**Kick-off: six-axis arc welding robot**

Our cell builders need a floor-type MIG/MAG robot arm that rides on a rail carriage and welds long frames inside a fenced cell. We supply it complete with wire feeder and torch (350 A, 1.2 mm wire). Plan for 300 a year at a middle price.

**Work**
- Payload is 6 kg at the tool flange, torch included, with its centre 50 mm in front of the flange and 50 mm off its axis.
- The wrist centre must reach at least 1.55 m from the waist axis at shoulder height. The waist must swing at least 300°.
- Top speeds: waist 150°/s, shoulder 160, elbow 170, roll and bend 340, twist 520.
- Repeatability is ±0.2 mm.
- It runs two shifts in spatter and grinding dust.

**Interfaces**
- The carriage has a weldable steel deck, 500 mm square, with the robot in its middle. The controller's two cables come up past the operator's edge. They end in round plugs of MIL-DTL-5015 shell sizes 36 and 28.
- The controller supplies 200 V to six servo axes, 3.5 kW together, and 24 V.
- The tool flange follows ISO 9409-1-40-4-M6.

**Safety and service**
- The arm must hold its pose when power fails.
- It must keep its zeros with power off, and through routine service.
- To ISO 10218, a mechanical stop must catch the waist at full speed, reach and payload.
- The customer's hoist lifts 250 kg, and the whole robot must hang on it.

**How we build**
We are a machine works with general-purpose machine tools. Tooling has to pay for itself at this volume. Fitters assemble with hand tools, a small press and one hoist.

**Design reasoning**

**What 6 kg at the end of a long arm asks**

The payload's centre lies 160 mm from the bend axis and 50 mm off the twist axis, so 168 mm away. That is 6 × 9.81 × 0.168 = 10 N m, and about 11 with the wrist's own weight.

At the elbow I estimate 11 kg of forearm at 0.6 m, 3 kg of wrist at 1.05 m and the payload at 1.18 m. Together they ask about 165 N m.

The other severe case is an overrun of the waist with the arm stretched. With an inertia that I estimate at just under 92 kg m², it carries about 314 J at 150°/s.

**Where the elbow's motor goes**

The obvious layout puts motor and reducer at the elbow. They weigh about 15 kg, which adds 15 × 9.81 × 0.58 = 85 N m at the shoulder. The shoulder would also carry the forearm's whole moment.

Without either, the shoulder holds about 38.5 kg at the elbow pin and 15 kg of lower arm at 0.25 m, or 255 N m. With both it would hold about 505 N m, more than the 412 N m of a size 40 reducer.

So the elbow's motor sits on the shoulder axis, opposite the shoulder's own. It turns a 240 mm crank, and a rod parallel to the lower arm takes that motion to a tail on the elbow housing. The forearm's moment then goes into the turret through the crank. No balancing spring is needed.

The price is a limited fold. Crank and lower arm may stand 20° to 155° apart, because the rod's force grows as they come into line. At the peak of 930 N m and 20° it is 930 / (0.24 × sin 20°) = 11.3 kN.

**Lengths**

The shoulder lies 175 mm forward of the waist axis. The lower arm is 580 mm, and the forearm 1,020 mm on a line 125 mm above the elbow. At 155° the arm stays 22° short of straight, and the wrist centre reaches 1,755 mm.

**Three main drives from one set of parts**

Waist, shoulder and elbow share a 153:1 cycloidal reducer with its own main bearings, and one motor flange.

| Axis | Motor | Rated torque | Asked by weight |
|---|---|---|---|
| Waist | 750 W | 2.39 × 153 × 0.85 = 310 N m | none |
| Shoulder | 1,000 W | 412 N m | 255 N m |
| Elbow | 750 W | 310 N m | 165 N m |

Crank and lower arm each hang on their own reducer and don't touch, so a small offset between the turret's cheeks binds nothing. The rod pulls less than 100 mm away from the middle of the crank's main bearings. That tilts them with at most 1.1 kN m, of 1,666 N m allowed.

The rod pins are 20 mm across, in pairs of tapered bearings. Half the rod's force on a 14.5 mm lever bends a pin to about 105 MPa, which is modest for 42CrMo4, quenched and tempered to yield at 750 MPa. The elbow pin is 30 mm.

**A wrist with its motors close by**

Bend and twist could be driven from behind the elbow through long concentric shafts. I put their motors in the nose instead. They weigh 2.1 kg and cost the elbow about 17 N m, which it has to spare. Short toothed belts, for the twist followed by a pair of mitre gears, lead to strain wave reducers rated 15 N m for the bend and 7 N m for the twist.

The roll has a 200 W motor in line with an 80:1 unit, rated 22 N m. It sits in a cartridge that is built on the bench. Two 6010 bearings, 60 mm apart, carry the forearm.

**A waist stop that bends**

A rigid post behind a thin buffer might give 5 mm. It would then see 314 J / 0.005 m = 63 kN, which neither lug nor reducer could take.

So the stop is a ductile S355 post, 19 × 25.4 mm, held between two jaws on the base and struck 126 mm above the knees where these open. The drive pushes with 930 / 0.221 = 4.2 kN. At this thickness S355 yields at 345 MPa, so the post springs back from no more than 345 × 1,536 / 126 = 4.2 kN, and the waist's peak torque must be set lower. In an overrun it starts to yield through at 345 × 2,304 / 126 = 6.3 kN, and about 50 mm of travel at that force absorbs the 314 J. That holds only with the drive off: if it still pushes, 314 / (6.3 − 4.2) gives 150 mm, and the cables allow about 70. A switch must cut the drive at the end of the range, and isn't in the model yet. Post and buffers are renewed afterwards.

**Cables through a turning waist**

The waist motor stands over its reducer, so the middle is occupied. A hollow reducer would free it, but would need an offset motor and one more gear stage. Instead, eight cables form a ribbon in a trough round the base. It turns back in a rolling bend on to a drum under the turret, so nothing twists.

The arm harness climbs inside the lower arm. At the roll axis a flat cable winds like a clock spring.

The connector box hangs over the deck's operator edge, with its sockets facing down. The larger socket's flange is 33 mm clear of the deck. Lids and front squeeze foam gaskets against dust.

A lithium pack in the box keeps the encoders' zeros with power off. The pack is changed with the controller on and its emergency stop pressed, so that 5 V still feeds the encoders. That stop doesn't isolate the power socket in the same box, and its 200 V terminals would lie bare beside the fitter's hand. So each terminal has a glued shrink sleeve that reaches down to the socket's insert.

**Feeder and torch**

The feeder rides on the elbow housing. That keeps the torch cable short, and so close to the pivot the feeder's weight costs the elbow's drive little. Laminate guide parts, bushes and a laminate torch sleeve keep welding voltage off the arm. A shock sensor in line with the torch opens the stop chain in a collision.

**Making 300 a year**

Sand patterns pay at this volume, and permanent dies for pieces this large would not. Turret, lower arm, rod, housing, forearm, nose, side covers and wrist body are A356. Base and crank are ductile iron. The base doesn't swing, so it may be heavy. Grey iron would be cheaper to cast, but could break at the waist stop's jaws in an overrun and let the arm swing on. The castings have 1° of draft, and the large faces 2.5 mm of stock. The turret's waist face is cut first, and both cheeks are bored from it.

Most other covers and the box are laser-cut sheet, bent or rolled where needed. Round pieces are turned from bar, and the pivot pins and wrist spindles are ground as well. Insulating pieces are cut from laminate.

Servos with brakes and absolute encoders, reducers, bearings, seals, belts, mitre gears, feed motor, gas valve and shock sensor are bought.

**Assembly and service**

1. Bolt the base to a plate that is welded to the deck. Fit stop, liner and connector box.
2. Lower the turret on with its reducer. Bolt the reducer down through the motor's well, then drop the motor in.
3. Hang crank and lower arm between the cheeks. Push in reducers, flanges and motors from outside.
4. Fit the elbow housing, then the rod. Their pins slide through the bearings and are tight only in the warmed castings.
5. Slide in the roll cartridge; add forearm, nose, wrist, torch and feeder.
6. Grease, and zero each axis at its mark, pin or key.

The main reducers have grease inlets and outlets that can be reached without taking a drive apart. The waist's inlet is behind a hatch in the base.

**Check against the brief**

| Target | Verdict |
|---|---|
| 6 kg payload | met by calculation: twist 3 of 7 N m, bend 11 of 15, roll 11 of 22, shoulder 255 of 412, elbow 165 of 310, which leaves room for the housing's own weight |
| Reach 1.55 m | met, 1,755 mm |
| Waist 300° | met, 340° |
| Speeds | to be tested; motors rated at 3,000 rpm must turn up to 340 × 80 / 6 = 4,530 |
| ±0.2 mm | to be tested |
| Two shifts, dust | to be tested |
| Deck and plugs | met; the plate is 430 mm square, and the stop's buffers reach 241 mm from the centre, of 250; the sockets are sizes 36 and 28 |
| 3.5 kW | met, 3.0 kW of motors; the 24 V loads take up to 14.5 A, and the buyer has yet to say if the controller gives that |
| Tool flange | met: four M6 and a 6 mm dowel on a 40 mm circle, 25 mm recess, 50 mm rim |
| 350 A, 1.2 mm wire | feed roll and contact tip are for 1.2 mm; the torch's heating at 350 A isn't shown, and must be worked out for the duty cycle |
| Holds its pose | every axis has a brake; to be tested |
| Keeps its zeros | provided for by the battery pack, which is changed with the controller on; to be tested |
| Waist stop | open: sized by hand with the drive off, for which a switch must be added, and with little margin in the jaws (see below); to be tested in a crash |
| 250 kg hoist | weight met, 191.5 kg estimated with the plate, and a tenth more would still pass; hanging missed (see below) |
| Middle price | not costed |

Weak spots, all still open:
- The hoist has nothing to hold: the model has no lifting eyes, and the robot must get them before release. Still to be worked out are the pose for lifting, the centre of mass in that pose, and bosses on the turret above that centre, from which the slings clear arm and motors. Hanging the robot from the eyes is then to be tested.
- In an overrun the inner corner of the jaws may see about 230 MPa. Their ductile iron yields at 250 MPa or more, so the margin is small. Thicker jaws or a stronger grade must widen it before release, and that is the first place to look in the crash test.
- The controller, and no hard stop, keeps the crank within 70° below level, where the rod nears the turret. A hard stop must be added there.
- With torch and cable on, bend and twist must keep to less than the bare wrist's range; how much less has yet to be worked out.

design.py (build123d, millimetres) builds the pieces and their assembly, and ends with product, the parts list, where each made piece names the folder of its shop programs. Its other words: bodies: what moves as one, the first standing still; joins: how the copies of a body hold; joints: a tree, each at 0 in the pose drawn; loops: pins that close a linkage; couples: gears, screws, belts and cables; followers: pushed along until they touch; springs: their two ends; cables: drawn only; order: each copy with the way it comes from, and how far; show: about six seconds of the product at work; stands: false if it is held, hung or bolted down; mounted: what a wall, door or bench holds; yearly: how many are made in a year; spec: the ratings, loads, sizes and flows of such a product; drives: what moves each axis; tools: tool points with their payload. Part 1 of 5:

FILE: design.py
"""Six-axis arc welding robot with a parallelogram elbow drive, its wire feeder and its torch."""

import math
from bisect import bisect
from collections import defaultdict
from contextlib import contextmanager
from functools import cache
from itertools import accumulate
from typing import NamedTuple

from build123d import *


# ---------------------------------------------------------------- Skeleton
SHOULDER_X, SHOULDER_Z = -175, 615
ARM_LENGTH, CRANK_LENGTH, FOREARM_RISE, FOREARM_LENGTH, FLANGE_DROP = 580, 240, 125, 1020, 110
ARM_ANGLE, CRANK_DIP, TOOL_ANGLE = 18.5, 4, 27  # parked: above level, below level, back from plumb
DRAFT, STOCK = 1, 2.5  # of the sand castings

# ---------------------------------------------------------------- Base and turret
BASE_R, BASE_TOP, BASE_WALL = 200, 219, 8
FOOT, FOOT_T, FOOT_PITCH = 394, 28, 330
MOUNT, MOUNT_T = 430, 19.05  # the plate between foot and carriage
BOX_HALF, BOX_BACK, BOX_FRONT, BOX_SEAM, BOX_LOW, BOX_HIGH = 113, -206, -363, -266, 25, 148
STOP_Y, DOG_R, TROUGH_FLOOR, LINER_T = 208, 221, 22, 3
SKIRT_LOW, SKIRT_HIGH, LUG_X, LUG_WIDE, LUG_BLEND = 221, 274, 238, 90, 25
SKIRT_CEILING, SKIRT_THROAT, THROAT_TOP = 266, (174, 160), 284  # the core's cone under the blend keeps the wall even there
WAIST_MOTOR_Z, WELL_HALF, WELL_TOP = 200, 67, 350
CHEEK_R, CHEEK_IN, CHEEK_OUT, PAD_LOW, LEDGE_Z, TURRET_WALL = 106, 84, 118, 518, 590, 9
PORT, PORT_R = (-69, 493), 36  # round cover on each side
HATCH, HATCH_SIZE, HATCH_Y, HATCH_BLEND = (-4, 352), (127, 80), -170, 5
BUFFER_AT = (-18, -84)
FRONT_BUFFER_AT, FRONT_BRACKET_HALF = (-252, 491), 19  # acts from 163 degrees of the shoulder
# Turret sections: height, front, back, half width, fullness
TURRET_ROWS = [(268, -168, 188, 179, 2), (325, -184, 151, 166, 2.1), (375, -199, 116, 154, 2.3), (430, -216, 78, 141, 2.7),
               (490, -236, 36, 127, 3.6), (520, -246, 27, 119, 4.3), (600, -268, 27, 110, 5)]
TURRET_FLARE = [(276, -187, 193, 191, 2), (279, -179, 186, 182, 2), (283, -175, 180, 177, 2), (290, -174, 174, 174, 2)]  # its blend into the skirt

# ---------------------------------------------------------------- Main drives, along z toward the output
FLANGE_D, MOTOR_FACE, FLANGE_T = 206, -5, 16  # the flange lies between these two
RV_D, RV_PILOT, RV_CIRCLE, RV_SEAT, RV_OUT = 190, 160, 175, 34, 80  # size 40 cycloidal reducer
CARRIER_PILOT, CARRIER_CIRCLE, PILOT_DEPTH = 104, 84, 3
CARRIER_RING, CARRIER_GROOVE, SEAL_WASHER_T = (56, 3), (54, 62, 2.3), 1.5  # O-ring: bore, cord; its groove: inside, outside, deep
GREASE_PORT_R, DRAIN_R, DRAIN_ANGLE, DRAIN_LENGTH, VENT_LENGTH = 70, 59, 240, 45, 160
GREASE_WAY, GREASE_WELL = 48, (44, 13)  # a drilling's length, and the well under the waist's carrier
SERVO_SIDE, SERVO_PILOT, SERVO_CIRCLE, SERVO_BODY, SERVO_BRAKE, SERVO_END = 120, 110, 135, 84, 116, 157
SHORTER = {1000: 0, 750: 12}  # by watts
HUB_Y = CHEEK_OUT + FLANGE_T - RV_OUT

# ---------------------------------------------------------------- Linkage
ARM_HUB_R, ARM_ROOT, ARM_BELLY, ARM_WALL = 104, 79, -42, 6
FORK_X, FORK_IN, FORK_OUT, LUG_HALF = 520, 24, 54, 21
EYE_HALF, CLEVIS_IN, CLEVIS_OUT, ROD_CAP_SEAT = 17, 19, 40, 42
EYE_RIB, HEAD_FLOOR, NUT_FLOOR, ROD_HEAD_D, SHIELD_T = 4, 34, 29, 28, 0.3
ELBOW_SEAT, ELBOW_CAP_SEAT = 48, 72
BEARINGS = {"688": (8, 16, 5), "698": (8, 19, 6), "6010": (50, 80, 16), "6908": (40, 62, 12),
            "32004": (20, 42, 15), "32006": (30, 55, 17)}  # bore, outside, width
CUP_WIDTH, RING_CORNER = {"32004": 12, "32006": 13}, {"6010": 1}
CONE_SHOULDER = {"32004": 25, "32006": 35}  # DIN 5418: the widest ring that passes under the cage at a cone's small face

# ---------------------------------------------------------------- Elbow housing and forearm, along x from above the elbow
HOUSING_R, HOUSING_FRONT, HOUSING_PAD_Y, BACK_SLOPE, TAIL_R = 64, -328, -66, 51, 32
ROLL_PORT, BUTTON_PLATE, BUTTONS_X = (-214, -4), (34, 19), (8, 72)
FEEDER_PADS, FEEDER_PAD_Z = (-150, 52), 68
SLEEVE_PILOT, SLEEVE_D, SLEEVE_END, RING_T = 104, 102, -174, 12
TUBE_BACK, BAND_BACK, TUBE_FRONT, BAND_R = -350, -557, -622, 54.3

# ---------------------------------------------------------------- Nose and wrist, from the wrist centre
NOSE_BACK = FOREARM_LENGTH + TUBE_FRONT
NOSE_R, NOSE_SIDE, NOSE_GAP, NOSE_DECK = 48, 52, 40, 46
# Nose sections: place, half height, half width, fullness
NOSE_ROWS = [(0, NOSE_R, 49, 4.5), (110, 49, 49, 4.5), (240, 52, 50, 4), (320, 54, 51, 3), (374, 55, 55, 2), (NOSE_BACK + 6, 55, 55, 2)]
COVER_R, COVER_LENGTH, COVER_HIGH, GASKET_T, COVER_SCREWS = 43, 325, 20, 1, (75, 345)
# Strain wave units: flange, bolt circle, body, length, output, its circle and thread, and where the input hub begins
WAVE = {17: (79, 71, 62, 37, 40, 27, 5, -8), 14: (73, 65, 56, 34, 30, 18, 3, -7), "flat": (79, 71, 62, 25, 40, 27, 5, 1)}
WAVE_FLANGE, WAVE_CAM = 7, (7.5, 12)
SMALL_SERVO = {60: (50, 70, 4, 100), 40: (30, 46, 3, 90)}  # by flange: pilot, bolt circle, thread, length
BEND_MOTOR_X, TWIST_MOTOR_X, BEND_WAVE_Y, TWIST_WAVE_Z = 230, 155, -47, -65
PULLEY_TEETH, PULLEY_D, PULLEY_Y, PULLEY_W, BELT_W = 18, 27.5, 54, 12, 9  # HTD 5M
SPINDLE_D, SPINDLE_FLAT, MITRE_TEETH, MITRE_BACK = 8, 3.5, 20, 21
WRIST_HALF, WRIST_D, WRIST_SHOULDER, WRIST_FACE = 24, 76, -49, -59

# ---------------------------------------------------------------- Torch, from the wrist centre; feeder, from the nip of its rolls
BRACKET_HALF, BRACKET_X, TORCH_X, CLAMP_Z, CLAMP_LENGTH, CLAMP_BORE = 22, -80, -116, -224, 48, 44
JACKET_D, NECK_TOP, NECK_LEAD, NECK_R, NECK_BEND, NECK_RUN = 19, -280, 32, 75, 50, 85
NECK_D, NECK_WALL, LINER_D, GAS_BORE = 14.287, 3, 4, 8
FEEDER_AT, FEEDER_TILT, FEEDER_FOOT_Z, WIRE_Y = (-81, 0, 197), 11, -66, 15
FEED_ROLL_Z, IDLER_Z, LEVER_PIVOT, LEVER_Y, LEVER_T = -19.6, 15.6, (40, 32), -6, 15.8
HANDLE_AT, HANDLE_LEAN, VALVE_AT = (-60, 2, 10), 13, (-14, -70)

# ---------------------------------------------------------------- Stock and standards
TIGHT, CUP_TIGHT, PIN_TIGHT = 0.012, 0.045, 0.035  # a journal in its bearing, a taper bearing's cup in its bore, and a ground pin in a casting
THIN, DRUM_T, WEDGE_T, SHEET, PLATE, THICK = 1.21, 1.52, 2.28, 3.04, 4.76, 6.35
COVER_T = SHEET
PITCH = {3: 0.5, 4: 0.7, 5: 0.8, 6: 1, 8: 1.25, 10: 1.5, 12: 1.75, 16: 2}
TAP_DRILL = {3: 2.5, 4: 3.3, 5: 4.2, 6: 5, 8: 6.8, 10: 8.5, 12: 10.2, 16: 14}
CLEAR = {3: 3.4, 4: 4.5, 5: 5.5, 6: 6.6, 8: 9, 10: 11, 12: 13}
CAP_HEAD = {3: (5.5, 2.5), 4: (7, 3), 5: (8.5, 4), 6: (10, 5), 8: (13, 6), 10: (16, 8), 12: (18, 10)}  # ISO 4762: head, key
X, Y, Z = Vector(1, 0, 0), Vector(0, 1, 0), Vector(0, 0, 1)
CUT, KEEP = Mode.SUBTRACT, Mode.INTERSECT


def sin(degrees):
    return math.sin(math.radians(degrees))


def cos(degrees):
    return math.cos(math.radians(degrees))


def frame(origin, z, x=None):
    """A place whose z points that way."""
    return Plane(origin, x_dir=x or (Y if abs(Vector(z).X) > 0.99 else X), z_dir=z).location


# ---------------------------------------------------------------- Frames of the links
ORIGIN, ROBOT = Location(), Pos(0, 0, MOUNT_T)  # places are given from the middle of the foot, which stands at ROBOT
SHOULDER = Pos(SHOULDER_X, 0, SHOULDER_Z)
ARM, CRANK = SHOULDER * Rot(0, -ARM_ANGLE, 0), SHOULDER * Rot(0, CRANK_DIP, 0)
ELBOW = Pos((ARM * Pos(ARM_LENGTH, 0, 0)).position)
ROD = Pos((CRANK * Pos(CRANK_LENGTH, 0, 0)).position) * Rot(0, -ARM_ANGLE, 0)
HOUSING = ELBOW * Pos(0, 0, FOREARM_RISE)
TAIL_X, TAIL_Z = CRANK_LENGTH * cos(CRANK_DIP), -FOREARM_RISE - CRANK_LENGTH * sin(CRANK_DIP)
BACK_X = TAIL_X + (TAIL_R - 2 + TAIL_Z * cos(BACK_SLOPE)) / sin(BACK_SLOPE)
BACK = Pos(BACK_X, 0, 0) * Rot(0, BACK_SLOPE, 0)  # the housing's slanted face
ROLL = HOUSING * frame((0, 0, 0), X)  # round pieces of the forearm: z points to the elbow
NOSE = HOUSING * Pos(-FOREARM_LENGTH, 0, 0)
TOOL = NOSE * Rot(0, -TOOL_ANGLE, 0)
NECK_END = Pos(TORCH_X + NECK_R, 0, NECK_TOP - NECK_LEAD) * Rot(0, -NECK_BEND, 0) * frame((-NECK_R, 0, -NECK_RUN), -Z)
FEEDER = Pos(FEEDER_AT) * Rot(0, FEEDER_TILT, 0)  # on the housing
HANDLE = Pos(HANDLE_AT) * Rot(0, HANDLE_LEAN, 0)  # on the feeder
WAIST_DRIVE = frame((0, 0, WAIST_MOTOR_Z + MOTOR_FACE), -Z)
WAIST_MOTOR = WAIST_DRIVE * Rot(0, 0, 90)  # its encoder's socket looks to the back
NEAR_DRIVE, FAR_DRIVE = (frame((0, s * (CHEEK_OUT + FLANGE_T), 0), Y * -s, X * s) for s in (-1, 1))  # on the shoulder axis
BEND_DRIVE, TWIST_DRIVE = frame((0, BEND_WAVE_Y, 0), Y), frame((0, 0, TWIST_WAVE_Z), -Z)
BEND_MOTOR, TWIST_MOTOR = frame((BEND_MOTOR_X, -NOSE_DECK, 0), -Y), frame((TWIST_MOTOR_X, NOSE_DECK, 0), Y)
CROSS = frame((0, 0, 0), Y)  # round pieces on an axis across the arm


# ================================================================ Features
class Holes(NamedTuple):
    """Like holes, each drilled along -z of its place. kind: clear, blind, ream, dowel (blind, reamed), tap (blind) or nut (tapped through)."""
    places: list
    d: float
    depth: float
    kind: str = "clear"
    sink: tuple = (0, 0)  # counterbore: across, deep


def spots(place, points):
    return [place * Pos(u, v) for u, v in points]


def ring(place, circle, count, start=None):
    start = 180 / count if start is None else start
    return spots(place, [(circle / 2 * cos(a := start + k * 360 / count), circle / 2 * sin(a)) for k in range(count)])


def grid(place, along, across):
    return spots(place, [(u * along / 2, v * across / 2) for u in (-1, 1) for v in (-1, 1)])


def radial(r, angle, z):
    return Rot(0, 0, angle) * frame((r, 0, z), X)


def top(z):
    return Pos(0, 0, z)


def under(z):
    return frame((0, 0, z), -Z)


def side(y, at=(0, 0), way=None):
    """On a face square to y, looking away from the middle plane unless a way is given."""
    return frame((at[0], y, at[1]), way or Y * math.copysign(1, y))


def lathed(points, place=ORIGIN):
    """The solid that a half section of (r, z) sweeps about z."""
    return Solid.revolve(Face(Wire.make_polygon([(r, 0, z) for r, z in points])), 360, Axis.Z).moved(place)


def disc(d, z0, z1, place=ORIGIN):
    return Solid.make_cylinder(d / 2, abs(z1 - z0), Plane(place * top(min(z0, z1))))


def block(xs, ys, zs, place=ORIGIN):
    return Solid.make_box(*(abs(b - a) for a, b in (xs, ys, zs)), Plane(place * Pos(min(xs), min(ys), min(zs))))


def drill(*patterns):
    """Cuts holes; blind ones end in the drill's point."""
    for h in patterns:
        r, wide = h.d / 2, h.sink[0] / 2
        points = [(0, 1), *([(wide, 1), (wide, -h.sink[1]), (r, -h.sink[1])] if wide else [(r, 1)]), (r, -h.depth)]
        if h.kind in ("tap", "dowel"):
            core, deep = (TAP_DRILL[h.d] / 2, h.depth + 2 * PITCH[h.d]) if h.kind == "tap" else (r - (0.05 if h.d <= 13 else 0.25), h.depth + 1)
            points += [(core, -h.depth), (core, -deep), (0, -deep - core * sin(20) / cos(20))]
        elif h.kind == "blind":
            points += [(0, -h.depth - r * sin(20) / cos(20))]
        else:
            points[-1:] = [(r, -h.depth - 0.5), (0, -h.depth - 0.5)]
        add([lathed(points, at) for at in h.places], mode=CUT)


def seat(place, *steps):
    """A stepped bore along -z of its place: (across, down to), with a lead-in at its mouth."""
    points, z = [(0, 0.5), (steps[0][0] / 2 + 1, 0.5)], -0.5
    for d, deep in steps:
        points, z = points + [(d / 2, z), (d / 2, -deep)], -deep
    return lathed(points + [(0, z)], place)


def carrier_groove(place):
    """Round the grease well in a carrier's seat: its O-ring is squeezed 23% and fills 77%"""
    inside, outside, deep = CARRIER_GROOVE
    return lathed([(inside / 2, -deep), (outside / 2, -deep), (outside / 2, 1), (inside / 2, 1)], place)


def outline(*corners):
    """A face whose edge runs anticlockwise round circles (u, v, r) like a belt; no r is a corner, a negative one a hollow."""
    c = [(*p, 0)[:3] for p in corners]
    normals = [math.atan2(b[1] - a[1], b[0] - a[0]) - math.acos((a[2] - b[2]) / math.dist(a[:2], b[:2])) for a, b in zip(c, c[1:] + c[:1])]
    on = lambda p, t: Vector(p[0] + p[2] * math.cos(t), p[1] + p[2] * math.sin(t))
    edges = []
    for k, p in enumerate(c):
        t0, t1 = normals[k - 1], normals[k]
        if p[2]:
            sweep = (t1 - t0) % math.tau if p[2] > 0 else -((t0 - t1) % math.tau)
            edges.append(Edge.make_three_point_arc(on(p, t0), on(p, t0 + sweep / 2), on(p, t1)))
        edges.append(Edge.make_line(on(p, t1), on(c[(k + 1) % len(c)], t1)))
    return Face(Wire(edges))


def oblong(width, height, r=0, at=(0, 0)):
    """A rectangle with round corners, or with round ends if r is half its height."""
    u, v = width / 2 - r, height / 2 - r
    return outline(*[(at[0] + a, at[1] + b, r) for a, b in ([(-u, -v), (u, -v), (u, v), (-u, v)] if v else [(-u, 0), (u, 0)])])


def prism(face, z0, z1, place=ORIGIN):
    return Solid.extrude(face.moved(top(z0)), Z * (z1 - z0)).moved(place)


def across(face, y0, y1):
    """An outline in x and z, from y0 to y1."""
    return prism(face, -y1, -y0, Plane.XZ.location)


def drafted(face, height, place):
    return Solid.extrude_taper(face, Z * height, DRAFT).moved(place)


def slab(face, half):
    """An outline in x and z that is cast with draft both ways from the parting y = 0."""
    near = drafted(face, half, Plane.XZ.location)
    return near + near.mirror(Plane.XZ)


def boss(d, z0, z1, place):
    """A cast round, d across at z0, that narrows toward z1."""
    return lathed([(0, z0), (d / 2, z0), (d / 2 - abs(z1 - z0) * sin(1.5 * DRAFT), z1), (0, z1)], place)


def hexagon(flats):
    return outline(*[(flats / 2 / cos(30) * cos(a), flats / 2 / cos(30) * sin(a)) for a in range(0, 360, 60)])


def turned(start, outer, inner=(), edge=0.5):
    """The half section of a turned piece from z = start: steps (d, up to z) or cones (d, d, up to z), outside and inside, with outer corners chamfered."""
    def run(steps):
        points, z = [], start
        for *d, end in steps:
            points, z = points + [(d[0] / 2, z), (d[-1] / 2, end)], end
        return list(dict.fromkeys(points))
    sharp = run(outer) + run(inner or [(0, outer[-1][-1])])[::-1]
    points = []
    for a, p, b in zip(sharp[-1:] + sharp, sharp, sharp[1:] + sharp[:1]):
        la, lb = math.dist(a, p), math.dist(p, b)
        square = ((p[0] - a[0]) * (b[1] - p[1]) - (p[1] - a[1]) * (b[0] - p[0])) / la / lb > 0.95
        if square and p[0] and edge and min(la, lb) > 2 * edge:
            points += [tuple(p[i] + (q[i] - p[i]) * edge / n for i in (0, 1)) for q, n in ((a, la), (b, lb))]
        else:
            points.append(p)
    return points


class Panel(NamedTuple):
    """A flat of a bent sheet: outline, cut holes (u, v, d), flaps (from, to, panel), each folded up square on the left of its line, and windows."""
    face: Face
    holes: tuple = ()
    flaps: tuple = ()
    windows: tuple = ()


def fold(panel, t, place=ORIGIN):
    """Adds a panel and its flaps, bent at an inside radius of one thickness."""
    flat = prism(panel.face, 0, t, place)
    cuts = [disc(d, 0, t, place * Pos(u, v)) for u, v, d in panel.holes] + [prism(window, 0, t, place) for window in panel.windows]
    add(flat.cut(*cuts) if cuts else flat)
    for a, b, flap in panel.flaps:
        line, length = place * frame(a, Z, Vector(b) - Vector(a)), math.dist(a, b)
        root = Face(Wire.make_polygon([(0, 0, 0), (length, 0, 0), (length, 0, t), (0, 0, t)]))
        add(Solid.revolve(root, 90, Axis((0, 0, 2 * t), X)).moved(line))
        fold(flap, t, line * frame((0, 2 * t, 2 * t), -Y))


def section(x, y0, y1, high, n):
    """A cast section across x: y0 to y1 wide on the parting, so high to each side; n is 2 for an ellipse and 6 for nearly square."""
    y, half, edges = (y0 + y1) / 2, (y1 - y0) / 2, []
    lean = min(sin(1.5 * DRAFT) * high, 0.6 * half)
    for h in (high, -high):
        turns = [k * math.pi / 400 for k in range(401)]
        rise = [math.sin(t) ** (2 / n) if 0 < k < 400 else 0 for k, t in enumerate(turns)]
        fine = [Vector(x, y + (half - lean * r) * math.copysign(abs(math.cos(t)) ** (2 / n), math.cos(t)), h * r) for t, r in zip(turns, rise)]
        run = [0, *accumulate((b - a).length for a, b in zip(fine, fine[1:]))]
        marks = [(bisect(run, s := run[-1] * k / 12) - 1, s) for k in range(1, 12)]
        points = [fine[0], *(fine[i] + (fine[i + 1] - fine[i]) * ((s - run[i]) / (run[i + 1] - run[i])) for i, s in marks), fine[-1]]
        ways = [Vector(0, -lean, way * h).normalized() * (run[-1] / 12) for way in (1, -1)]
        edges.append(Edge.make_spline(points, ways, parameters=list(range(13)), scale=False))
    return Wire(edges)


def sculpted(rows, plane, count=16):
    """A smooth solid through sections, lofted at even steps along curves that never overshoot them."""
    steps = [math.hypot(b[0] - a[0], max(abs(v - u) for u, v in zip(a[1:4], b[1:4]))) for a, b in zip(rows, rows[1:])]
    rates = [[(v - u) / h for u, v in zip(a, b)] for a, b, h in zip(rows, rows[1:], steps)]
    slopes = [rates[0], *([2 * p * q / (p + q) if p * q > 0 else 0 for p, q in zip(a, b)] for a, b in zip(rates, rates[1:])), rates[-1]]
    wires = []
    for i in range(count):
        s, k = i * sum(steps) / (count - 1), 0
        while k < len(steps) - 1 and s > steps[k]:
            s, k = s - steps[k], k + 1
        t, h = s / steps[k], steps[k]
        wires.append(plane * section(*[(1 + 2 * t) * (1 - t) ** 2 * a + t * (1 - t) ** 2 * h * p + t * t * (3 - 2 * t) * b + t * t * (t - 1) * h * q
                                       for a, b, p, q in zip(rows[k], rows[k + 1], slopes[k], slopes[k + 1])]))
    return Solid.make_loft(wires)


def round_piece(profile, holes=(), cuts=()):
    with BuildPart() as piece:
        with BuildSketch(Plane.XZ):
            Polygon(*profile, align=None)
        revolve(axis=Axis.Z)
        for cut in cuts:
            add(cut, mode=CUT)
        drill(*holes)
    return piece.part


def flat_piece(face, t, holes=(), windows=()):
    with BuildPart() as piece:
        with BuildSketch():
            add(face)
            for window in windows:
                add(window, mode=CUT)
        extrude(amount=t)
        drill(*holes)
    return piece.part


# ================================================================ Base
PEDESTAL_Z = WAIST_MOTOR_Z + MOTOR_FACE - RV_OUT
BOX_MID, BOX_SCREWS = (BOX_LOW + BOX_HIGH) / 2, (2 * BOX_HALF - 24, 98)
BOX_BOLTS, RIBBON_Z, RIBBON_SLOT = (160, 48), 70, (69, 11)  # the eight main cables stand one above the other
BASE_WINDOW = oblong(60, 74, 12, (0, RIBBON_Z))
BASE_HATCH_Z, BASE_HATCH_ARC = (34, 136), 22
BASE_HATCH_WINDOW = oblong(100, 60, 12, (0, sum(BASE_HATCH_Z) / 2))
BASE_HATCH_SCREWS = [(a, z) for a in (-19, 19) for z in (BASE_HATCH_Z[0] + 9, BASE_HATCH_Z[1] - 9)]
ENTRY_T, ENTRY_SCREWS, EARTH_AT = 6, [(-40, RIBBON_Z + 20), (40, RIBBON_Z + 20)], (-40, 121)
POST_T, POST_WIDE, POST_ENDS, POST_SCREWS, STOP_BUFFER_Z = 19.05, 25.4, (2, 218), (14, 46), 198
# Two jaws on the foot hold the stop's post; above their round knees they open, and leave it room to bend
JAW_HALF, JAW_KNEE, JAW_KNEE_R, JAW_TOP, JAW_GAP, JAW_MOUTH = 66, 72, 10, 100, POST_T + 0.25, 60
JAW_WAY = outline((JAW_GAP / 2, -20), (JAW_GAP / 2 + JAW_KNEE_R, JAW_KNEE, -JAW_KNEE_R), (JAW_MOUTH / 2, JAW_TOP + 15), (-JAW_MOUTH / 2, JAW_TOP + 15),
                  (-JAW_GAP / 2 - JAW_KNEE_R, JAW_KNEE, -JAW_KNEE_R), (-JAW_GAP / 2, -20))
TROUGH_CLAMP_ANGLE, TROUGH_CLAMP_R = -45, 160
TROUGH_CLAMP = Rot(0, 0, TROUGH_CLAMP_ANGLE) * Pos(TROUGH_CLAMP_R, 0)


def base_r(z):
    """The drum's radius, with its draft."""
    return BASE_R + (BASE_TOP - z) * sin(DRAFT)


BASE_HATCH_R = round(base_r(BASE_HATCH_Z[0]), 2)
BASE_HATCH_AT = Rot(0, 0, 180) * Pos(BASE_HATCH_R, 0, BASE_HATCH_Z[0]) * Rot(0, -DRAFT, 0) * Pos(-BASE_HATCH_R, 0, -BASE_HATCH_Z[0])
WAIST_INLET = radial(68.7, 180, PEDESTAL_Z - 10)  # behind the hatch; the cable drum uncovers it with the waist at -125
BASE_HOLES = {
    "anchor": Holes(grid(under(0), FOOT_PITCH, FOOT_PITCH), 18, FOOT_T),
    "dowel": Holes(spots(under(0), [(-181, 135), (181, -135)]), 10, FOOT_T, "ream"),  # drilled through into the plate on site
    "jack": Holes(spots(under(0), [(-163, 133), (163, -133)]), 10, FOOT_T, "nut"),
    "entry": Holes(spots(side(BOX_BACK), ENTRY_SCREWS), 5, 10, "tap"),
    "earth": Holes([side(BOX_BACK, EARTH_AT)], 5, 10.5, "tap"),
    "carrier": Holes(ring(top(PEDESTAL_Z), CARRIER_CIRCLE, 6), 12, 22, "nut"),
    "box": Holes(grid(side(BOX_BACK, (0, BOX_MID + 6)), *BOX_BOLTS), 6, 12, "tap"),
    "stop low": Holes([side(STOP_Y, (0, POST_SCREWS[0]))], 6, 13, "tap"),
    "stop high": Holes([side(STOP_Y, (0, POST_SCREWS[1]))], 6, 13, "nut"),
    "clamp": Holes([TROUGH_CLAMP * under(0)], 6, TROUGH_FLOOR, "nut"),
    "grease way": Holes([WAIST_INLET], TAP_DRILL[6], GREASE_WAY, "blind"),
    "nipple": Holes([WAIST_INLET], 6, 8, "tap"),
    "hatch": Holes([BASE_HATCH_AT * radial(BASE_HATCH_R, a, z) for a, z in BASE_HATCH_SCREWS], 5, BASE_WALL + 0.5, "nut"),
    "rim": Holes([radial(base_r(209), a, 209) for a in (-152, -123, -53)], 6, BASE_WALL, "nut"),
}


@cache
def base_skin():
    low, high = -STOCK, BASE_TOP + STOCK
    with BuildPart() as skin:
        add(lathed([(0, low), (base_r(low), low), (base_r(high), high), (0, high)]))
        add(drafted(oblong(FOOT, FOOT, 34), FOOT_T - low, top(low)))
        add(drafted(oblong(2 * BOX_HALF + 5, 80, 6, (0, BOX_BACK + 35.5)), BOX_HIGH + SHEET - low, top(low)))
        add(drafted(oblong(2 * JAW_HALF, 2 * POST_WIDE, 8, (0, STOP_Y)), JAW_TOP - low, top(low)))
    return skin.part


@cache
def base_rooms():
    """The cable trough round the pedestal, and the hollow under it"""
    floor, high, deck = TROUGH_FLOOR, BASE_TOP + 30, PEDESTAL_Z + PILOT_DEPTH + STOCK
    wall = base_r(floor) - BASE_WALL
    trough = lathed([(0, deck), (66, deck), (78, floor + 10), (88, floor), (wall - 8, floor), (wall, floor + 8), (base_r(high) - BASE_WALL, high), (0, high)])
    hollow = lathed([(0, -30), (68, -30), (70, -STOCK), (57, PEDESTAL_Z - 26), (53, PEDESTAL_Z - 22), (0, PEDESTAL_Z - 22)])
    return [trough, hollow]


MOUNT_HOLES = Holes(grid(top(MOUNT_T), FOOT_PITCH, FOOT_PITCH), 16, MOUNT_T, "nut")


def make_mounting_plate():
    return flat_piece(oblong(MOUNT, MOUNT, 10), MOUNT_T, [MOUNT_HOLES])


def make_base():
    with BuildPart() as base:
        add(base_skin())
        add(base_rooms(), mode=CUT)
        add(block((-FOOT, FOOT), (BOX_BACK, FOOT), (0, BASE_TOP)), mode=KEEP)
        add(across(JAW_WAY, STOP_Y, FOOT), mode=CUT)
        add(disc(150, PEDESTAL_Z + PILOT_DEPTH, BASE_TOP), mode=CUT)
        add(disc(CARRIER_PILOT, PEDESTAL_Z, BASE_TOP), mode=CUT)
        add(disc(GREASE_WELL[0], PEDESTAL_Z - GREASE_WELL[1], BASE_TOP), mode=CUT)
        add(carrier_groove(top(PEDESTAL_Z)), mode=CUT)
        add(across(BASE_WINDOW, BOX_BACK, -170), mode=CUT)
        add(prism(BASE_HATCH_WINDOW, -BASE_R - 10, -180, frame((0, 0, 0), X)), mode=CUT)
        drill(*BASE_HOLES.values())
    return base.part


def shell(r, t, arc, z0, z1, holes):
    """A rolled sheet over so many degrees to each side of +x."""
    with BuildPart() as piece:
        with BuildSketch(Plane.XZ.rotated((0, 0, -arc))):
            Polygon((r, z0), (r + t, z0), (r + t, z1), (r, z1), align=None)
        revolve(axis=Axis.Z, revolution_arc=2 * arc)
        drill(holes)
    return piece.part


BASE_HATCH = (BASE_HATCH_R, THIN, BASE_HATCH_ARC, *BASE_HATCH_Z, Holes([radial(BASE_HATCH_R + THIN, a, z) for a, z in BASE_HATCH_SCREWS], 6, THIN))


def make_base_hatch():
    return shell(*BASE_HATCH)


def make_trough_liner():
    return flat_piece(Face(Wire.make_circle(186)), LINER_T, [Holes([TROUGH_CLAMP * top(LINER_T)], CLEAR[6], LINER_T)], [Face(Wire.make_circle(90))])


# The stop is a ductile post, struck 126 above the jaws' knees. It springs back from 4.3 kN; the drive pushes with 4.2 at most. In an overrun it bends
# at 6.5 kN (355 MPa) to 11.5 kN (630 MPa), and so takes the stretched arm's 314 J within 48 mm: 14 degrees past the range, of the 18 that the cables allow.
# Jaws, dog and lug are sized for the 11.5 kN, which is 2,540 N m. Post and buffers are renewed after such a crash
STOP_HOLES = [Holes([side(POST_WIDE / 2, (0, z)) for z in POST_SCREWS], CLEAR[6], POST_WIDE, sink=(11, 6.5)), Holes([radial(POST_T / 2, 0, STOP_BUFFER_Z)], 8, POST_T, "nut")]
DOG_D, DOG_LET_IN, DOG_DROP = 24, 42, 34
WAIST_DOG = turned(-DOG_LET_IN, [(DOG_D + PIN_TIGHT, DOG_DROP)], edge=1)


def make_waist_stop():
    with BuildPart() as post:
        with BuildSketch(Plane.XY.offset(POST_ENDS[0])):
            Rectangle(POST_T, POST_WIDE)
        extrude(amount=POST_ENDS[1] - POST_ENDS[0])
        drill(*STOP_HOLES)
    return post.part


def make_waist_dog():
    return round_piece(WAIST_DOG)


# ---------------------------------------------------------------- Connector box
BOX_Y, BOX_DEEP, BEND, BOX_FLOOR = (BOX_BACK + BOX_FRONT) / 2, BOX_BACK - BOX_FRONT, 2 * SHEET, BOX_LOW + SHEET
# A frame is seam-welded between the walls. Its back lies on the base's milled pad, with sealant. Its top and front stand back,
# so that the plates stop on the walls' edges with their foam gaskets squeezed by a third; a bar of it runs under the seam of the two lids
BOX_GAP, BOX_FOAM, BOX_OPENING, BOX_GASKET = 2, 3, 184, 214
FRAME_TOP, FRAME_FRONT = BOX_HIGH - BOX_GAP, BOX_FRONT + BOX_GAP
TOP_WINDOWS = [oblong(BOX_OPENING, y1 - y0, 6, (0, (y0 + y1) / 2)) for y0, y1 in ((BOX_FRONT + 20, BOX_SEAM - 8), (BOX_SEAM + 8, BOX_BACK - 18))]
FRONT_WINDOW, EARTH_WINDOW = oblong(BOX_OPENING, 82, 6), oblong(32, 14, 7, (EARTH_AT[0] - 8, EARTH_AT[1]))
# The box hangs over the edge of the carriage, and the controller's plugs go in from below.
SOCKETS = [(-35, -315, 57, 49.2), (40, -315, 42, 39.7)]  # place, barrel and screw pitch of MIL-DTL-5015 sizes 36 and 28
BOARD_AT, BOARD_SIZE, BOARD_PITCH, BOARD_LIFT, BATTERY_AT = (52, BOX_SEAM), (76, 44), (66, 34), 8, (-50, -245)
BATTERY_EARS = [(-35, 0), (35, 0)]
LID_SCREWS, STRIP_SCREWS = ([(s * BOX_SCREWS[0] / 2, y) for s in (-1, 1) for y in ys] for ys in ((BOX_SEAM - 10, BOX_FRONT + 14), (BOX_SEAM + 30,)))


def box_panels():
    rise, half, v = BOX_HIGH - BOX_LOW - BEND, BOX_HALF - BEND, BOX_DEEP / 2
    wall = Panel(oblong(BOX_DEEP, rise, 0, (v, rise / 2)))
    return Panel(oblong(2 * half, BOX_DEEP), [(x, y - BOX_Y, d + 0.5) for x, y, d, _ in SOCKETS], (((half, v), (half, -v), wall), ((-half, -v), (-half, v), wall)))


def frame_panels():
    """Seen from below: the top, and two ends whose corners follow the box's bends."""
    half, front, back, root = BOX_HALF - SHEET, FRAME_FRONT + BEND, BOX_BACK - BEND, FRAME_TOP - BEND
    drop = root - BOX_FLOOR - SHEET
    edge = outline((0, 0), (2 * half, 0), (2 * half - SHEET, drop, SHEET), (SHEET, drop, SHEET))
    end = lambda *windows: Panel(edge, windows=[w.moved(Pos(half, root) * Rot(0, 0, 180)) for w in windows])
    flaps = (((-half, back), (half, back), end(BASE_WINDOW, EARTH_WINDOW)), ((half, front), (-half, front), end(FRONT_WINDOW.moved(Pos(0, BOX_MID)))))
    return Panel(oblong(2 * half, back - front, 0, (0, (front + back) / 2)), (), flaps, TOP_WINDOWS)


BOX_PLACE, FRAME_PLACE = Pos(0, BOX_Y, BOX_LOW), frame((0, 0, FRAME_TOP), -Z, -X)
FRAME_HOLES = {
    "back": Holes(grid(side(BOX_BACK, (0, BOX_MID + 6), Y), *BOX_BOLTS), CLEAR[6], SHEET),
    "entry": Holes([side(BOX_BACK, at, Y) for at in ENTRY_SCREWS], CLEAR[5], SHEET),
    "front": Holes(grid(side(FRAME_FRONT, (0, BOX_MID)), *BOX_SCREWS), 3, SHEET, "nut"),
    "lids": Holes(spots(top(FRAME_TOP), LID_SCREWS + STRIP_SCREWS), 3, SHEET, "nut"),
}
BOX_HOLES = {
    "earth": Holes([frame((-BOX_HALF, BOX_Y, BOX_LOW + 15), -X)], 5, SHEET, "nut"),
    "sockets": Holes([at for x, y, _, pitch in SOCKETS for at in grid(Pos(x, y) * under(BOX_LOW), pitch, pitch)], 3, SHEET, "nut"),
    "board": Holes(grid(Pos(*BOARD_AT) * under(BOX_LOW), *BOARD_PITCH), 3, SHEET, "nut"),
    "battery": Holes(spots(Pos(*BATTERY_AT) * under(BOX_LOW), BATTERY_EARS), 3, SHEET, "nut"),
}


def make_connector_box():
    with BuildPart() as box:
        fold(box_panels(), SHEET, BOX_PLACE)
        drill(*BOX_HOLES.values())
    return box.part


def make_box_frame():
    with BuildPart() as piece:
        fold(frame_panels(), SHEET, FRAME_PLACE)
        drill(*FRAME_HOLES.values())
    return piece.part


def make_lid_gasket():
    return flat_piece(oblong(BOX_GASKET, BOX_DEEP - 8, 3, (0, BOX_Y)), BOX_FOAM, [Holes(spots(top(BOX_FOAM), LID_SCREWS + STRIP_SCREWS), CLEAR[3], BOX_FOAM)], TOP_WINDOWS)


def make_front_gasket():
    return flat_piece(oblong(BOX_GASKET, BOX_SCREWS[1] + 12, 3), BOX_FOAM, [Holes(grid(top(BOX_FOAM), *BOX_SCREWS), CLEAR[3], BOX_FOAM)], [FRONT_WINDOW])


STRIP_THREAD = Holes([Pos(-20, BOX_SEAM + 30, SHEET)], 5, SHEET, "nut")


def lid(y0, y1, screws, *more):
    return flat_piece(oblong(2 * BOX_HALF, y1 - y0 - 0.5, 1, (0, (y0 + y1) / 2)), SHEET, [Holes(spots(top(SHEET), screws), CLEAR[3], SHEET), *more])


def make_box_lid():
    return lid(BOX_FRONT, BOX_SEAM, LID_SCREWS)


def make_box_top_strip():
    return lid(BOX_SEAM, BOX_BACK, STRIP_SCREWS, STRIP_THREAD)


def make_box_front():
    face = oblong(2 * BOX_HALF, BOX_HIGH + SHEET - BOX_LOW, 3, (0, SHEET / 2))
    return flat_piece(face, SHEET, [Holes(grid(top(SHEET), *BOX_SCREWS), CLEAR[3], SHEET)])


def make_battery_board():
    return flat_piece(oblong(*BOARD_SIZE), 1.6, [Holes(grid(top(1.6), *BOARD_PITCH), 3.2, 1.6)])


# ================================================================ Turret
UPRIGHT = Plane((0, 0, 0), x_dir=Z, z_dir=Y)
AXIS_2 = (SHOULDER_X, SHOULDER_Z)
PORT_SCREWS, PORT_WINDOW = [(-29, 0), (29, 0)], oblong(40, 52, 14, PORT)
HATCH_SCREWS, HATCH_WINDOW = (109, 62), oblong(94, 54, 10, HATCH)
INDEX_ANGLE, INDEX_Z, INDEX_PITCH = -138, 232, 14
TURRET_INDEX = radial(BASE_R, INDEX_ANGLE, INDEX_Z)
INDEX_SCREWS = [(-INDEX_PITCH / 2, 0), (INDEX_PITCH / 2, 0)]
CHEEK_INDEXES = [SHOULDER * frame((0, 0, 0), Y * s) * Rot(0, 0, -35 * s) * frame((CHEEK_R + 0.4, 0, CHEEK_IN + 8), X) * Rot(-DRAFT, 0, 0) for s in (-1, 1)]
CLAMP_ANGLES, CLAMP_SLOT_X, HARNESS_WINDOW = (-32, -58), 16, (-24, 546)
DRUM_R, DRUM_MIDDLE, DRUM_ARC, SADDLE_ANGLE = FLANGE_D / 2 + 7, 125, 130, 10
DRUM_AT, SADDLE_SCREWS = Rot(0, 0, DRUM_MIDDLE), [(0, 41), (0, 55)]
DRUM_SCREWS = [radial(DRUM_R, a, WAIST_MOTOR_Z + 8) for a in (-122, -35, 33, 123)]
SADDLE_AT = radial(DRUM_R + DRUM_T, SADDLE_ANGLE - DRUM_MIDDLE, RIBBON_Z)
BRIDGE_LOW, GAP_CORNER_R, GAP_CORNER_WALL = FRONT_BUFFER_AT[1] - TURRET_WALL, 25, 14  # a solid bridge ties the cheeks behind the front buffer, and blends into both legs
GAP_FRONT = Pos(-217, 0, 520) * Rot(0, -27, 0)  # the leaning wall between the legs
CHEEK_BORE = [(RV_D + 1, RV_SEAT - FLANGE_T), (RV_PILOT, CHEEK_OUT - CHEEK_IN + 1)]
TURRET_HOLES = {
    "waist": Holes(ring(under(WAIST_MOTOR_Z), RV_CIRCLE, 16), 8, 18, "tap"),
    "dog": Holes([Pos(DOG_R, 0) * under(SKIRT_LOW)], DOG_D, DOG_LET_IN, "dowel"),
    "dog vent": Holes([radial(LUG_X, 0, SKIRT_LOW + DOG_LET_IN - 1)], 3, LUG_X - DOG_R - DOG_D / 2 + 1),
    "cheeks": Holes([at for s in (-1, 1) for at in ring(side(s * (CHEEK_OUT + FLANGE_T - RV_SEAT), AXIS_2), RV_CIRCLE, 16)], 8, 16, "nut"),
    "ports": Holes([at for s in (-1, 1) for at in spots(side(s * CHEEK_OUT, PORT), PORT_SCREWS)], 5, 9, "tap"),
    "hatch": Holes(grid(side(HATCH_Y, HATCH), *HATCH_SCREWS), 5, 9, "tap"),
    "buffer": Holes([Pos(*BUFFER_AT, LEDGE_Z - abs(BUFFER_AT[1]) * sin(DRAFT)), Pos(FRONT_BUFFER_AT[0], 0, FRONT_BUFFER_AT[1])], 8, 12, "tap"),
    "clamps": Holes([radial(DRUM_R, a, WAIST_MOTOR_Z + 8) for a in CLAMP_ANGLES], 6, 10, "tap"),
    "drum": Holes([DRUM_AT * at for at in DRUM_SCREWS], 5, 10, "tap"),
    "index": Holes([at for plate in (TURRET_INDEX, *CHEEK_INDEXES) for at in spots(plate, INDEX_SCREWS)], 3, 6, "tap"),
}


@cache
def turret_skin():
    raw, low, (x, z) = CHEEK_OUT + STOCK, SKIRT_LOW - 6, FRONT_BUFFER_AT
    cheek = slab(outline((*AXIS_2, CHEEK_R + 2), (-205, 430), (-80, 430), (-38, LEDGE_Z - 4)), raw)
    blend = prism(outline((-60, 430), (60, 430), (raw + 1, PAD_LOW), (raw + 1, 800), (-raw - 1, 800), (-raw - 1, PAD_LOW)), -400, 100, frame((0, 0, 0), X))
    with BuildPart() as skin:
        with BuildSketch(Plane.XY.offset(low - 4)) as plan:
            Circle(BASE_R)
            add(oblong(120, LUG_WIDE, 10, (LUG_X + STOCK - 60, 0)))
            fillet([v for v in plan.vertices() if abs(math.hypot(v.X, v.Y) - BASE_R) < 0.1], LUG_BLEND)
        extrude(amount=SKIRT_HIGH + 20 - low)
        add(lathed([(0, low - 10), (260, low - 10), (260, SKIRT_HIGH - 3), (150, SKIRT_HIGH + 7), (0, SKIRT_HIGH + 7)], Rot(0, 0, 180)), mode=KEEP)
        fillet(skin.faces().filter_by(GeomType.CONE)[0].edges().filter_by(lambda e: e.bounding_box().max.Z < SKIRT_HIGH + 4), 8)
        add([sculpted(TURRET_FLARE, UPRIGHT, 5), sculpted(TURRET_FLARE[-1:] + TURRET_ROWS[1:], UPRIGHT)])
        add(drafted(oblong(HATCH_SIZE[0] + 3, HATCH_SIZE[1] + 3, 8), 60 + STOCK, side(HATCH_Y + 60, HATCH)))
        fillet(skin.edges(Select.NEW), HATCH_BLEND)
        add(slab(oblong(700, LEDGE_Z - low, 0, (0, (LEDGE_Z + low) / 2)), 210), mode=KEEP)
        add(cheek & blend)
        add(slab(outline((x - 17, z), (x - 17, z - 16), (x + 36, z - 56), (x + 36, z)), FRONT_BRACKET_HALF))  # bracket for the front buffer
        add(disc(2 * (DRUM_R + STOCK), WAIST_MOTOR_Z - PILOT_DEPTH - STOCK, SKIRT_LOW + 2))  # hub for the waist drive
    return skin.part


def well(more, z0, z1):
    """The waist motor's well, with a niche for the grease pipe and a bay for the encoder's plug, so much larger all round."""
    wide = 2 * (WELL_HALF - 1 + more)
    return [prism(oblong(wide, wide, 28 + more), z0, z1), prism(oblong(40 + 2 * more, 20 + 2 * more, 10 + more, (10 - GREASE_PORT_R, 0)), z0, z1),
            slab(oblong(70 + 2 * more, 56 + 2 * more, 10 + more, (77, WELL_TOP - 8)), 30 + more)]


def gap_plan(more):
    """The gap between the legs with its round front corners, so much larger all round."""
    return prism(oblong(600 + 2 * more, 2 * (WELL_HALF + more), GAP_CORNER_R + more, (300, 0)), -400, 200, GAP_FRONT)


@cache
def turret_rooms():
    """Two hollow legs that open downward, the well for the waist motor, and the gaps for crank and lower arm"""
    wall, leg = TURRET_WALL, WELL_HALF + TURRET_WALL
    rows = [(z - 6, x0 + wall + 2, x1 - wall, half - wall + 1, n) for z, x0, x1, half, n in TURRET_ROWS]
    with BuildPart() as room:
        add(sculpted(rows, UPRIGHT))
        add(lathed([(0, 160), (BASE_R - 10, 160), (BASE_R - 10, SKIRT_CEILING), (SKIRT_THROAT[0], SKIRT_CEILING), (SKIRT_THROAT[1], THROAT_TOP), (0, THROAT_TOP)]))
        add(slab(outline((-300, 165), (300, 165), (300, LEDGE_Z - 20), (-62, LEDGE_Z - 20), (-142, BRIDGE_LOW), (-300, BRIDGE_LOW)), 210), mode=KEEP)
        add(across(outline((-228, 520), (-136, WELL_TOP - wall), (300, WELL_TOP - wall), (300, 600), (-228, 600)), -leg, leg) & gap_plan(GAP_CORNER_WALL), mode=CUT)
        add(well(wall, SKIRT_LOW, WELL_TOP), mode=CUT)
        add(disc(2 * (DRUM_R + STOCK), WAIST_MOTOR_Z - PILOT_DEPTH - STOCK, WAIST_MOTOR_Z + 25), mode=CUT)
        add([disc(2 * PORT_R + 12, -14, 30, side(s * CHEEK_OUT, PORT)) for s in (-1, 1)], mode=CUT)
        add(across(oblong(*HATCH_SIZE, 8, HATCH), HATCH_Y - 10, HATCH_Y + 16), mode=CUT)
        add(well(0, 180, WELL_TOP + 10))
        add(slab(outline((-215, 520), (-120, WELL_TOP + 15, 15), (160, WELL_TOP), (60, LEDGE_Z + 20), (-215, LEDGE_Z + 20)), WELL_HALF) & gap_plan(0))
        add(slab(outline((-300, 503), (*AXIS_2, CHEEK_R + 6), (-300, 735)), CHEEK_IN))
        add(slab(oblong(70, 30, 0, (FRONT_BUFFER_AT[0] - 15, FRONT_BUFFER_AT[1] + 15)), 22))
        add(slab(outline((-90, LEDGE_Z - 6), (-34, LEDGE_Z - 6), (-34, LEDGE_Z + 10), (-85, 680)), CHEEK_IN))
        add([boss(RV_PILOT - 4, CHEEK_IN - 4, CHEEK_OUT + 25, side(0, AXIS_2, way)) for way in (Y, -Y)])
        add(across(oblong(70, 46, 15, (-55, WELL_TOP + 35)), -leg - 2, leg + 2))  # cable windows into both legs
        add(across(oblong(44, 36, 12, HARNESS_WINDOW), -leg - 2, 0))
    return [room.part]


def make_turret():
    with BuildPart() as turret:
        add(turret_skin())
        add(turret_rooms(), mode=CUT)
        add(lathed([(0, 150), (300, 150), (300, SKIRT_LOW), (DRUM_R, SKIRT_LOW), (DRUM_R, WAIST_MOTOR_Z - PILOT_DEPTH), (FLANGE_D / 2, WAIST_MOTOR_Z - PILOT_DEPTH),
                    (FLANGE_D / 2, WAIST_MOTOR_Z), (0, WAIST_MOTOR_Z)]), mode=CUT)
        add(block((LUG_X, 300), (-60, 60), (200, 300)), mode=CUT)
        for s in (-1, 1):
            add(block((-300, 60), (s * CHEEK_OUT, s * 150), (PAD_LOW, 750)), mode=CUT)
            add([disc(2 * PORT_R + 4, 0, 30, side(s * CHEEK_OUT, PORT)), disc(FLANGE_D + 2, 0, 30, side(s * CHEEK_OUT, AXIS_2))], mode=CUT)
            add(across(PORT_WINDOW, *sorted((s * (CHEEK_OUT - 16), s * 130))), mode=CUT)
            add(seat(side(s * CHEEK_OUT, AXIS_2), *CHEEK_BORE), mode=CUT)
        add(across(oblong(HATCH_SIZE[0] + 8, HATCH_SIZE[1] + 8, 10, HATCH), HATCH_Y - 20, HATCH_Y), mode=CUT)
        add(across(HATCH_WINDOW, HATCH_Y, HATCH_Y + 48), mode=CUT)
        drill(*TURRET_HOLES.values())
    return turret.part


CABLE_DRUM = (DRUM_R, DRUM_T, DRUM_ARC, TROUGH_FLOOR + LINER_T + 6, WAIST_MOTOR_Z + 16,
              Holes([at * top(DRUM_T) for at in DRUM_SCREWS] + spots(SADDLE_AT, SADDLE_SCREWS), 6, DRUM_T))


def make_cable_drum():
    return shell(*CABLE_DRUM)


PORT_SLOT_Z = 17
PORT_MOUTH = oblong(11, 24, 0, (0, PORT_SLOT_Z + 12))  # the leads slip in sideways, with their plugs on


def port_slot(more):
    """The way out for a motor's two leads, so much larger all round."""
    return oblong(29 + 2 * more, 15 + 2 * more, 7.5 + more, (0, PORT_SLOT_Z))

def make_turret_port_cover():
    return flat_piece(Face(Wire.make_circle(PORT_R)), COVER_T, [Holes(spots(top(COVER_T), PORT_SCREWS), CLEAR[5], COVER_T)], [port_slot(0), PORT_MOUTH])


def make_turret_hatch():
    return flat_piece(oblong(*HATCH_SIZE, 7), COVER_T, [Holes(grid(top(COVER_T), *HATCH_SCREWS), CLEAR[5], COVER_T)])


def make_index_plate():
    """Its point marks the axis' zero, against a line that is scribed at calibration."""
    return flat_piece(outline((-12, -5), (-3, -5), (0, -9), (3, -5), (12, -5), (12, 5), (-12, 5)), THIN, [Holes(spots(top(THIN), INDEX_SCREWS), CLEAR[3], THIN)])


# The recesses at both mouths take O-rings 110 x 2 and 160 x 1.5, squeezed 20%. The motor's threads are blind.
# The two M6 are grease ports, and a channel leads from each past the end of the reducer's case.
GREASE_CHANNELS, CHANNEL_Z = [oblong(28, 8, 4, (GREASE_PORT_R - 10, 0)).moved(Rot(0, 0, a)) for a in (90, 270)], (7, 12)
MOTOR_FLANGE = turned(MOTOR_FACE, [(FLANGE_D - 0.2, FLANGE_T)],
                      [(SERVO_PILOT + 5.4, MOTOR_FACE + 1.6), (SERVO_PILOT, CHANNEL_Z[1]), (RV_PILOT, FLANGE_T - 1.2), (RV_PILOT + 4, FLANGE_T)], 0.3)
MOTOR_FLANGE_HOLES = [Holes(ring(under(MOTOR_FACE), RV_CIRCLE, 16), CLEAR[8], FLANGE_T - MOTOR_FACE, sink=(14, 8.5)), Holes(ring(under(MOTOR_FACE), SERVO_CIRCLE, 4), 8, 12, "tap"),
                      Holes(spots(under(MOTOR_FACE), [(0, GREASE_PORT_R), (0, -GREASE_PORT_R)]), 6, CHANNEL_Z[0] - MOTOR_FACE, "nut")]


def make_motor_flange():
    return round_piece(MOTOR_FLANGE, MOTOR_FLANGE_HOLES, [prism(channel, *CHANNEL_Z) for channel in GREASE_CHANNELS])


# ================================================================ Lower arm, crank and rod
LUG_SCAR, SCAR_DEPTH = oblong(40, 40, 10), 0.5  # where a clamping lug is milled off
ARM_LUGS, ROD_LUGS, HOUSING_SCAR = (230, 320, 410, 490), (140, 260, 380, 490), 68
ARM_PLATE_Y, ARM_HOOD_Y, CRANK_DISC_Y = -22, 16, 20
STOP_LUG_AT, STOP_LUG_D, STOP_LUG_END = side(0, (156, ARM_BELLY + 17.5), -Y), 32, 98  # the lug that meets the turret's buffer
STOP_LUG_CORE = 19  # it is cored from inside, to the wall of the box
FORK_BORE = [(ELBOW_CAP_SEAT, FORK_OUT - ELBOW_SEAT), (BEARINGS["32006"][1] - CUP_TIGHT, FORK_OUT - ELBOW_SEAT + 17), (48, FORK_OUT - FORK_IN + 1)]
HARNESS_AT, HARNESS_HOLE, BELLY_BUFFER_X = (140, -50), 38, 450  # the hole passes the harness' plugs
RELIEF_X, RELIEF_LENGTH, RELIEF_DEEP = 220, 80, 8  # in the belly, for the rod's fork while the buffers give
BELLY_RELIEF = oblong(RELIEF_LENGTH, 2 * CLEVIS_OUT + 10, 10, (RELIEF_X, 0))
CRANK_WINDOW = oblong(70, 74, 20, (178, ARM_PLATE_Y + 37))  # the crank's way through the belly ends in round corners
BELLY_RIB = outline((90, ARM_BELLY), (320, ARM_BELLY), (90, 24))  # along that window, from the hub past the harness' hole and the relief


def drain(y):
    """The way out for a reducer's old grease: through the hub, and by a pipe through the rim"""
    mouth = CROSS * radial(DRAIN_R, -DRAIN_ANGLE, y)
    return [Holes([mouth * top(DRAIN_LENGTH)], 10, 12), Holes([mouth], TAP_DRILL[6], GREASE_WAY, "blind"), Holes([mouth], 6, 8, "tap")]


ARM_DRAIN, CRANK_DRAIN = drain(12 - HUB_Y), drain(HUB_Y - 12)
ARM_HOLES = {
    "carrier": Holes(ring(side(-HUB_Y), CARRIER_CIRCLE, 6), 12, 23, "tap"),
    "grease well": Holes([side(-HUB_Y)], 25, 15, "blind"),
    "harness in": Holes([Pos(*HARNESS_AT) * under(ARM_BELLY + 0.8)], HARNESS_HOLE, ARM_WALL + 1),
    "buffer": Holes([Pos(498, -26, 63.7) * Rot(DRAFT, 4.6, 0)], 6, ARM_WALL + 2, "nut"),
    "belly buffer": Holes([Pos(BELLY_BUFFER_X, 0) * under(ARM_BELLY)], 8, 14, "nut"),
}


def arm_plan(less):
    """The arm's width along its length."""
    root, tip = ARM_ROOT - less, FORK_OUT + 2 - less
    flank = [(700, tip, 0), (FORK_X - 15, tip + 300, -300), (ARM_HUB_R + 16, root - 300, 300), (-150, root, 0)]
    return prism(outline(*flank, *[(x, -y, r) for x, y, r in flank[::-1]]), -150, 150)


@cache
def lower_arm_skin():
    with BuildPart() as skin:
        add(slab(outline((0, 0, ARM_HUB_R), (110, ARM_BELLY - 20, -20), (ARM_LENGTH, 4, 4 - ARM_BELLY), (520, -38, 100)), ARM_ROOT + 5))
        add(arm_plan(0), mode=KEEP)
        flanks = [f for f in skin.faces() if abs(f.normal_at().Y) > 0.9]
        fillet([e for e in skin.edges() if sum(e in f.edges() for f in flanks) == 1], 6)
        add(boss(2 * ARM_HUB_R + 8, ARM_ROOT + 8, ARM_HOOD_Y, CROSS), mode=CUT)  # room for the crank's disc
        add(drafted(oblong(108, 80, 4, (0, -100)), ARM_ROOT + 8 - ARM_HOOD_Y, side(ARM_ROOT + 8, way=-Y) * Rot(0, 0, 180)), mode=CUT)
        add(boss(RV_PILOT + 8, -ARM_ROOT - 1, -HUB_Y - PILOT_DEPTH - STOCK, CROSS), mode=CUT)
        add(boss(STOP_LUG_D, ARM_ROOT - 7, STOP_LUG_END, STOP_LUG_AT))
    return skin.part
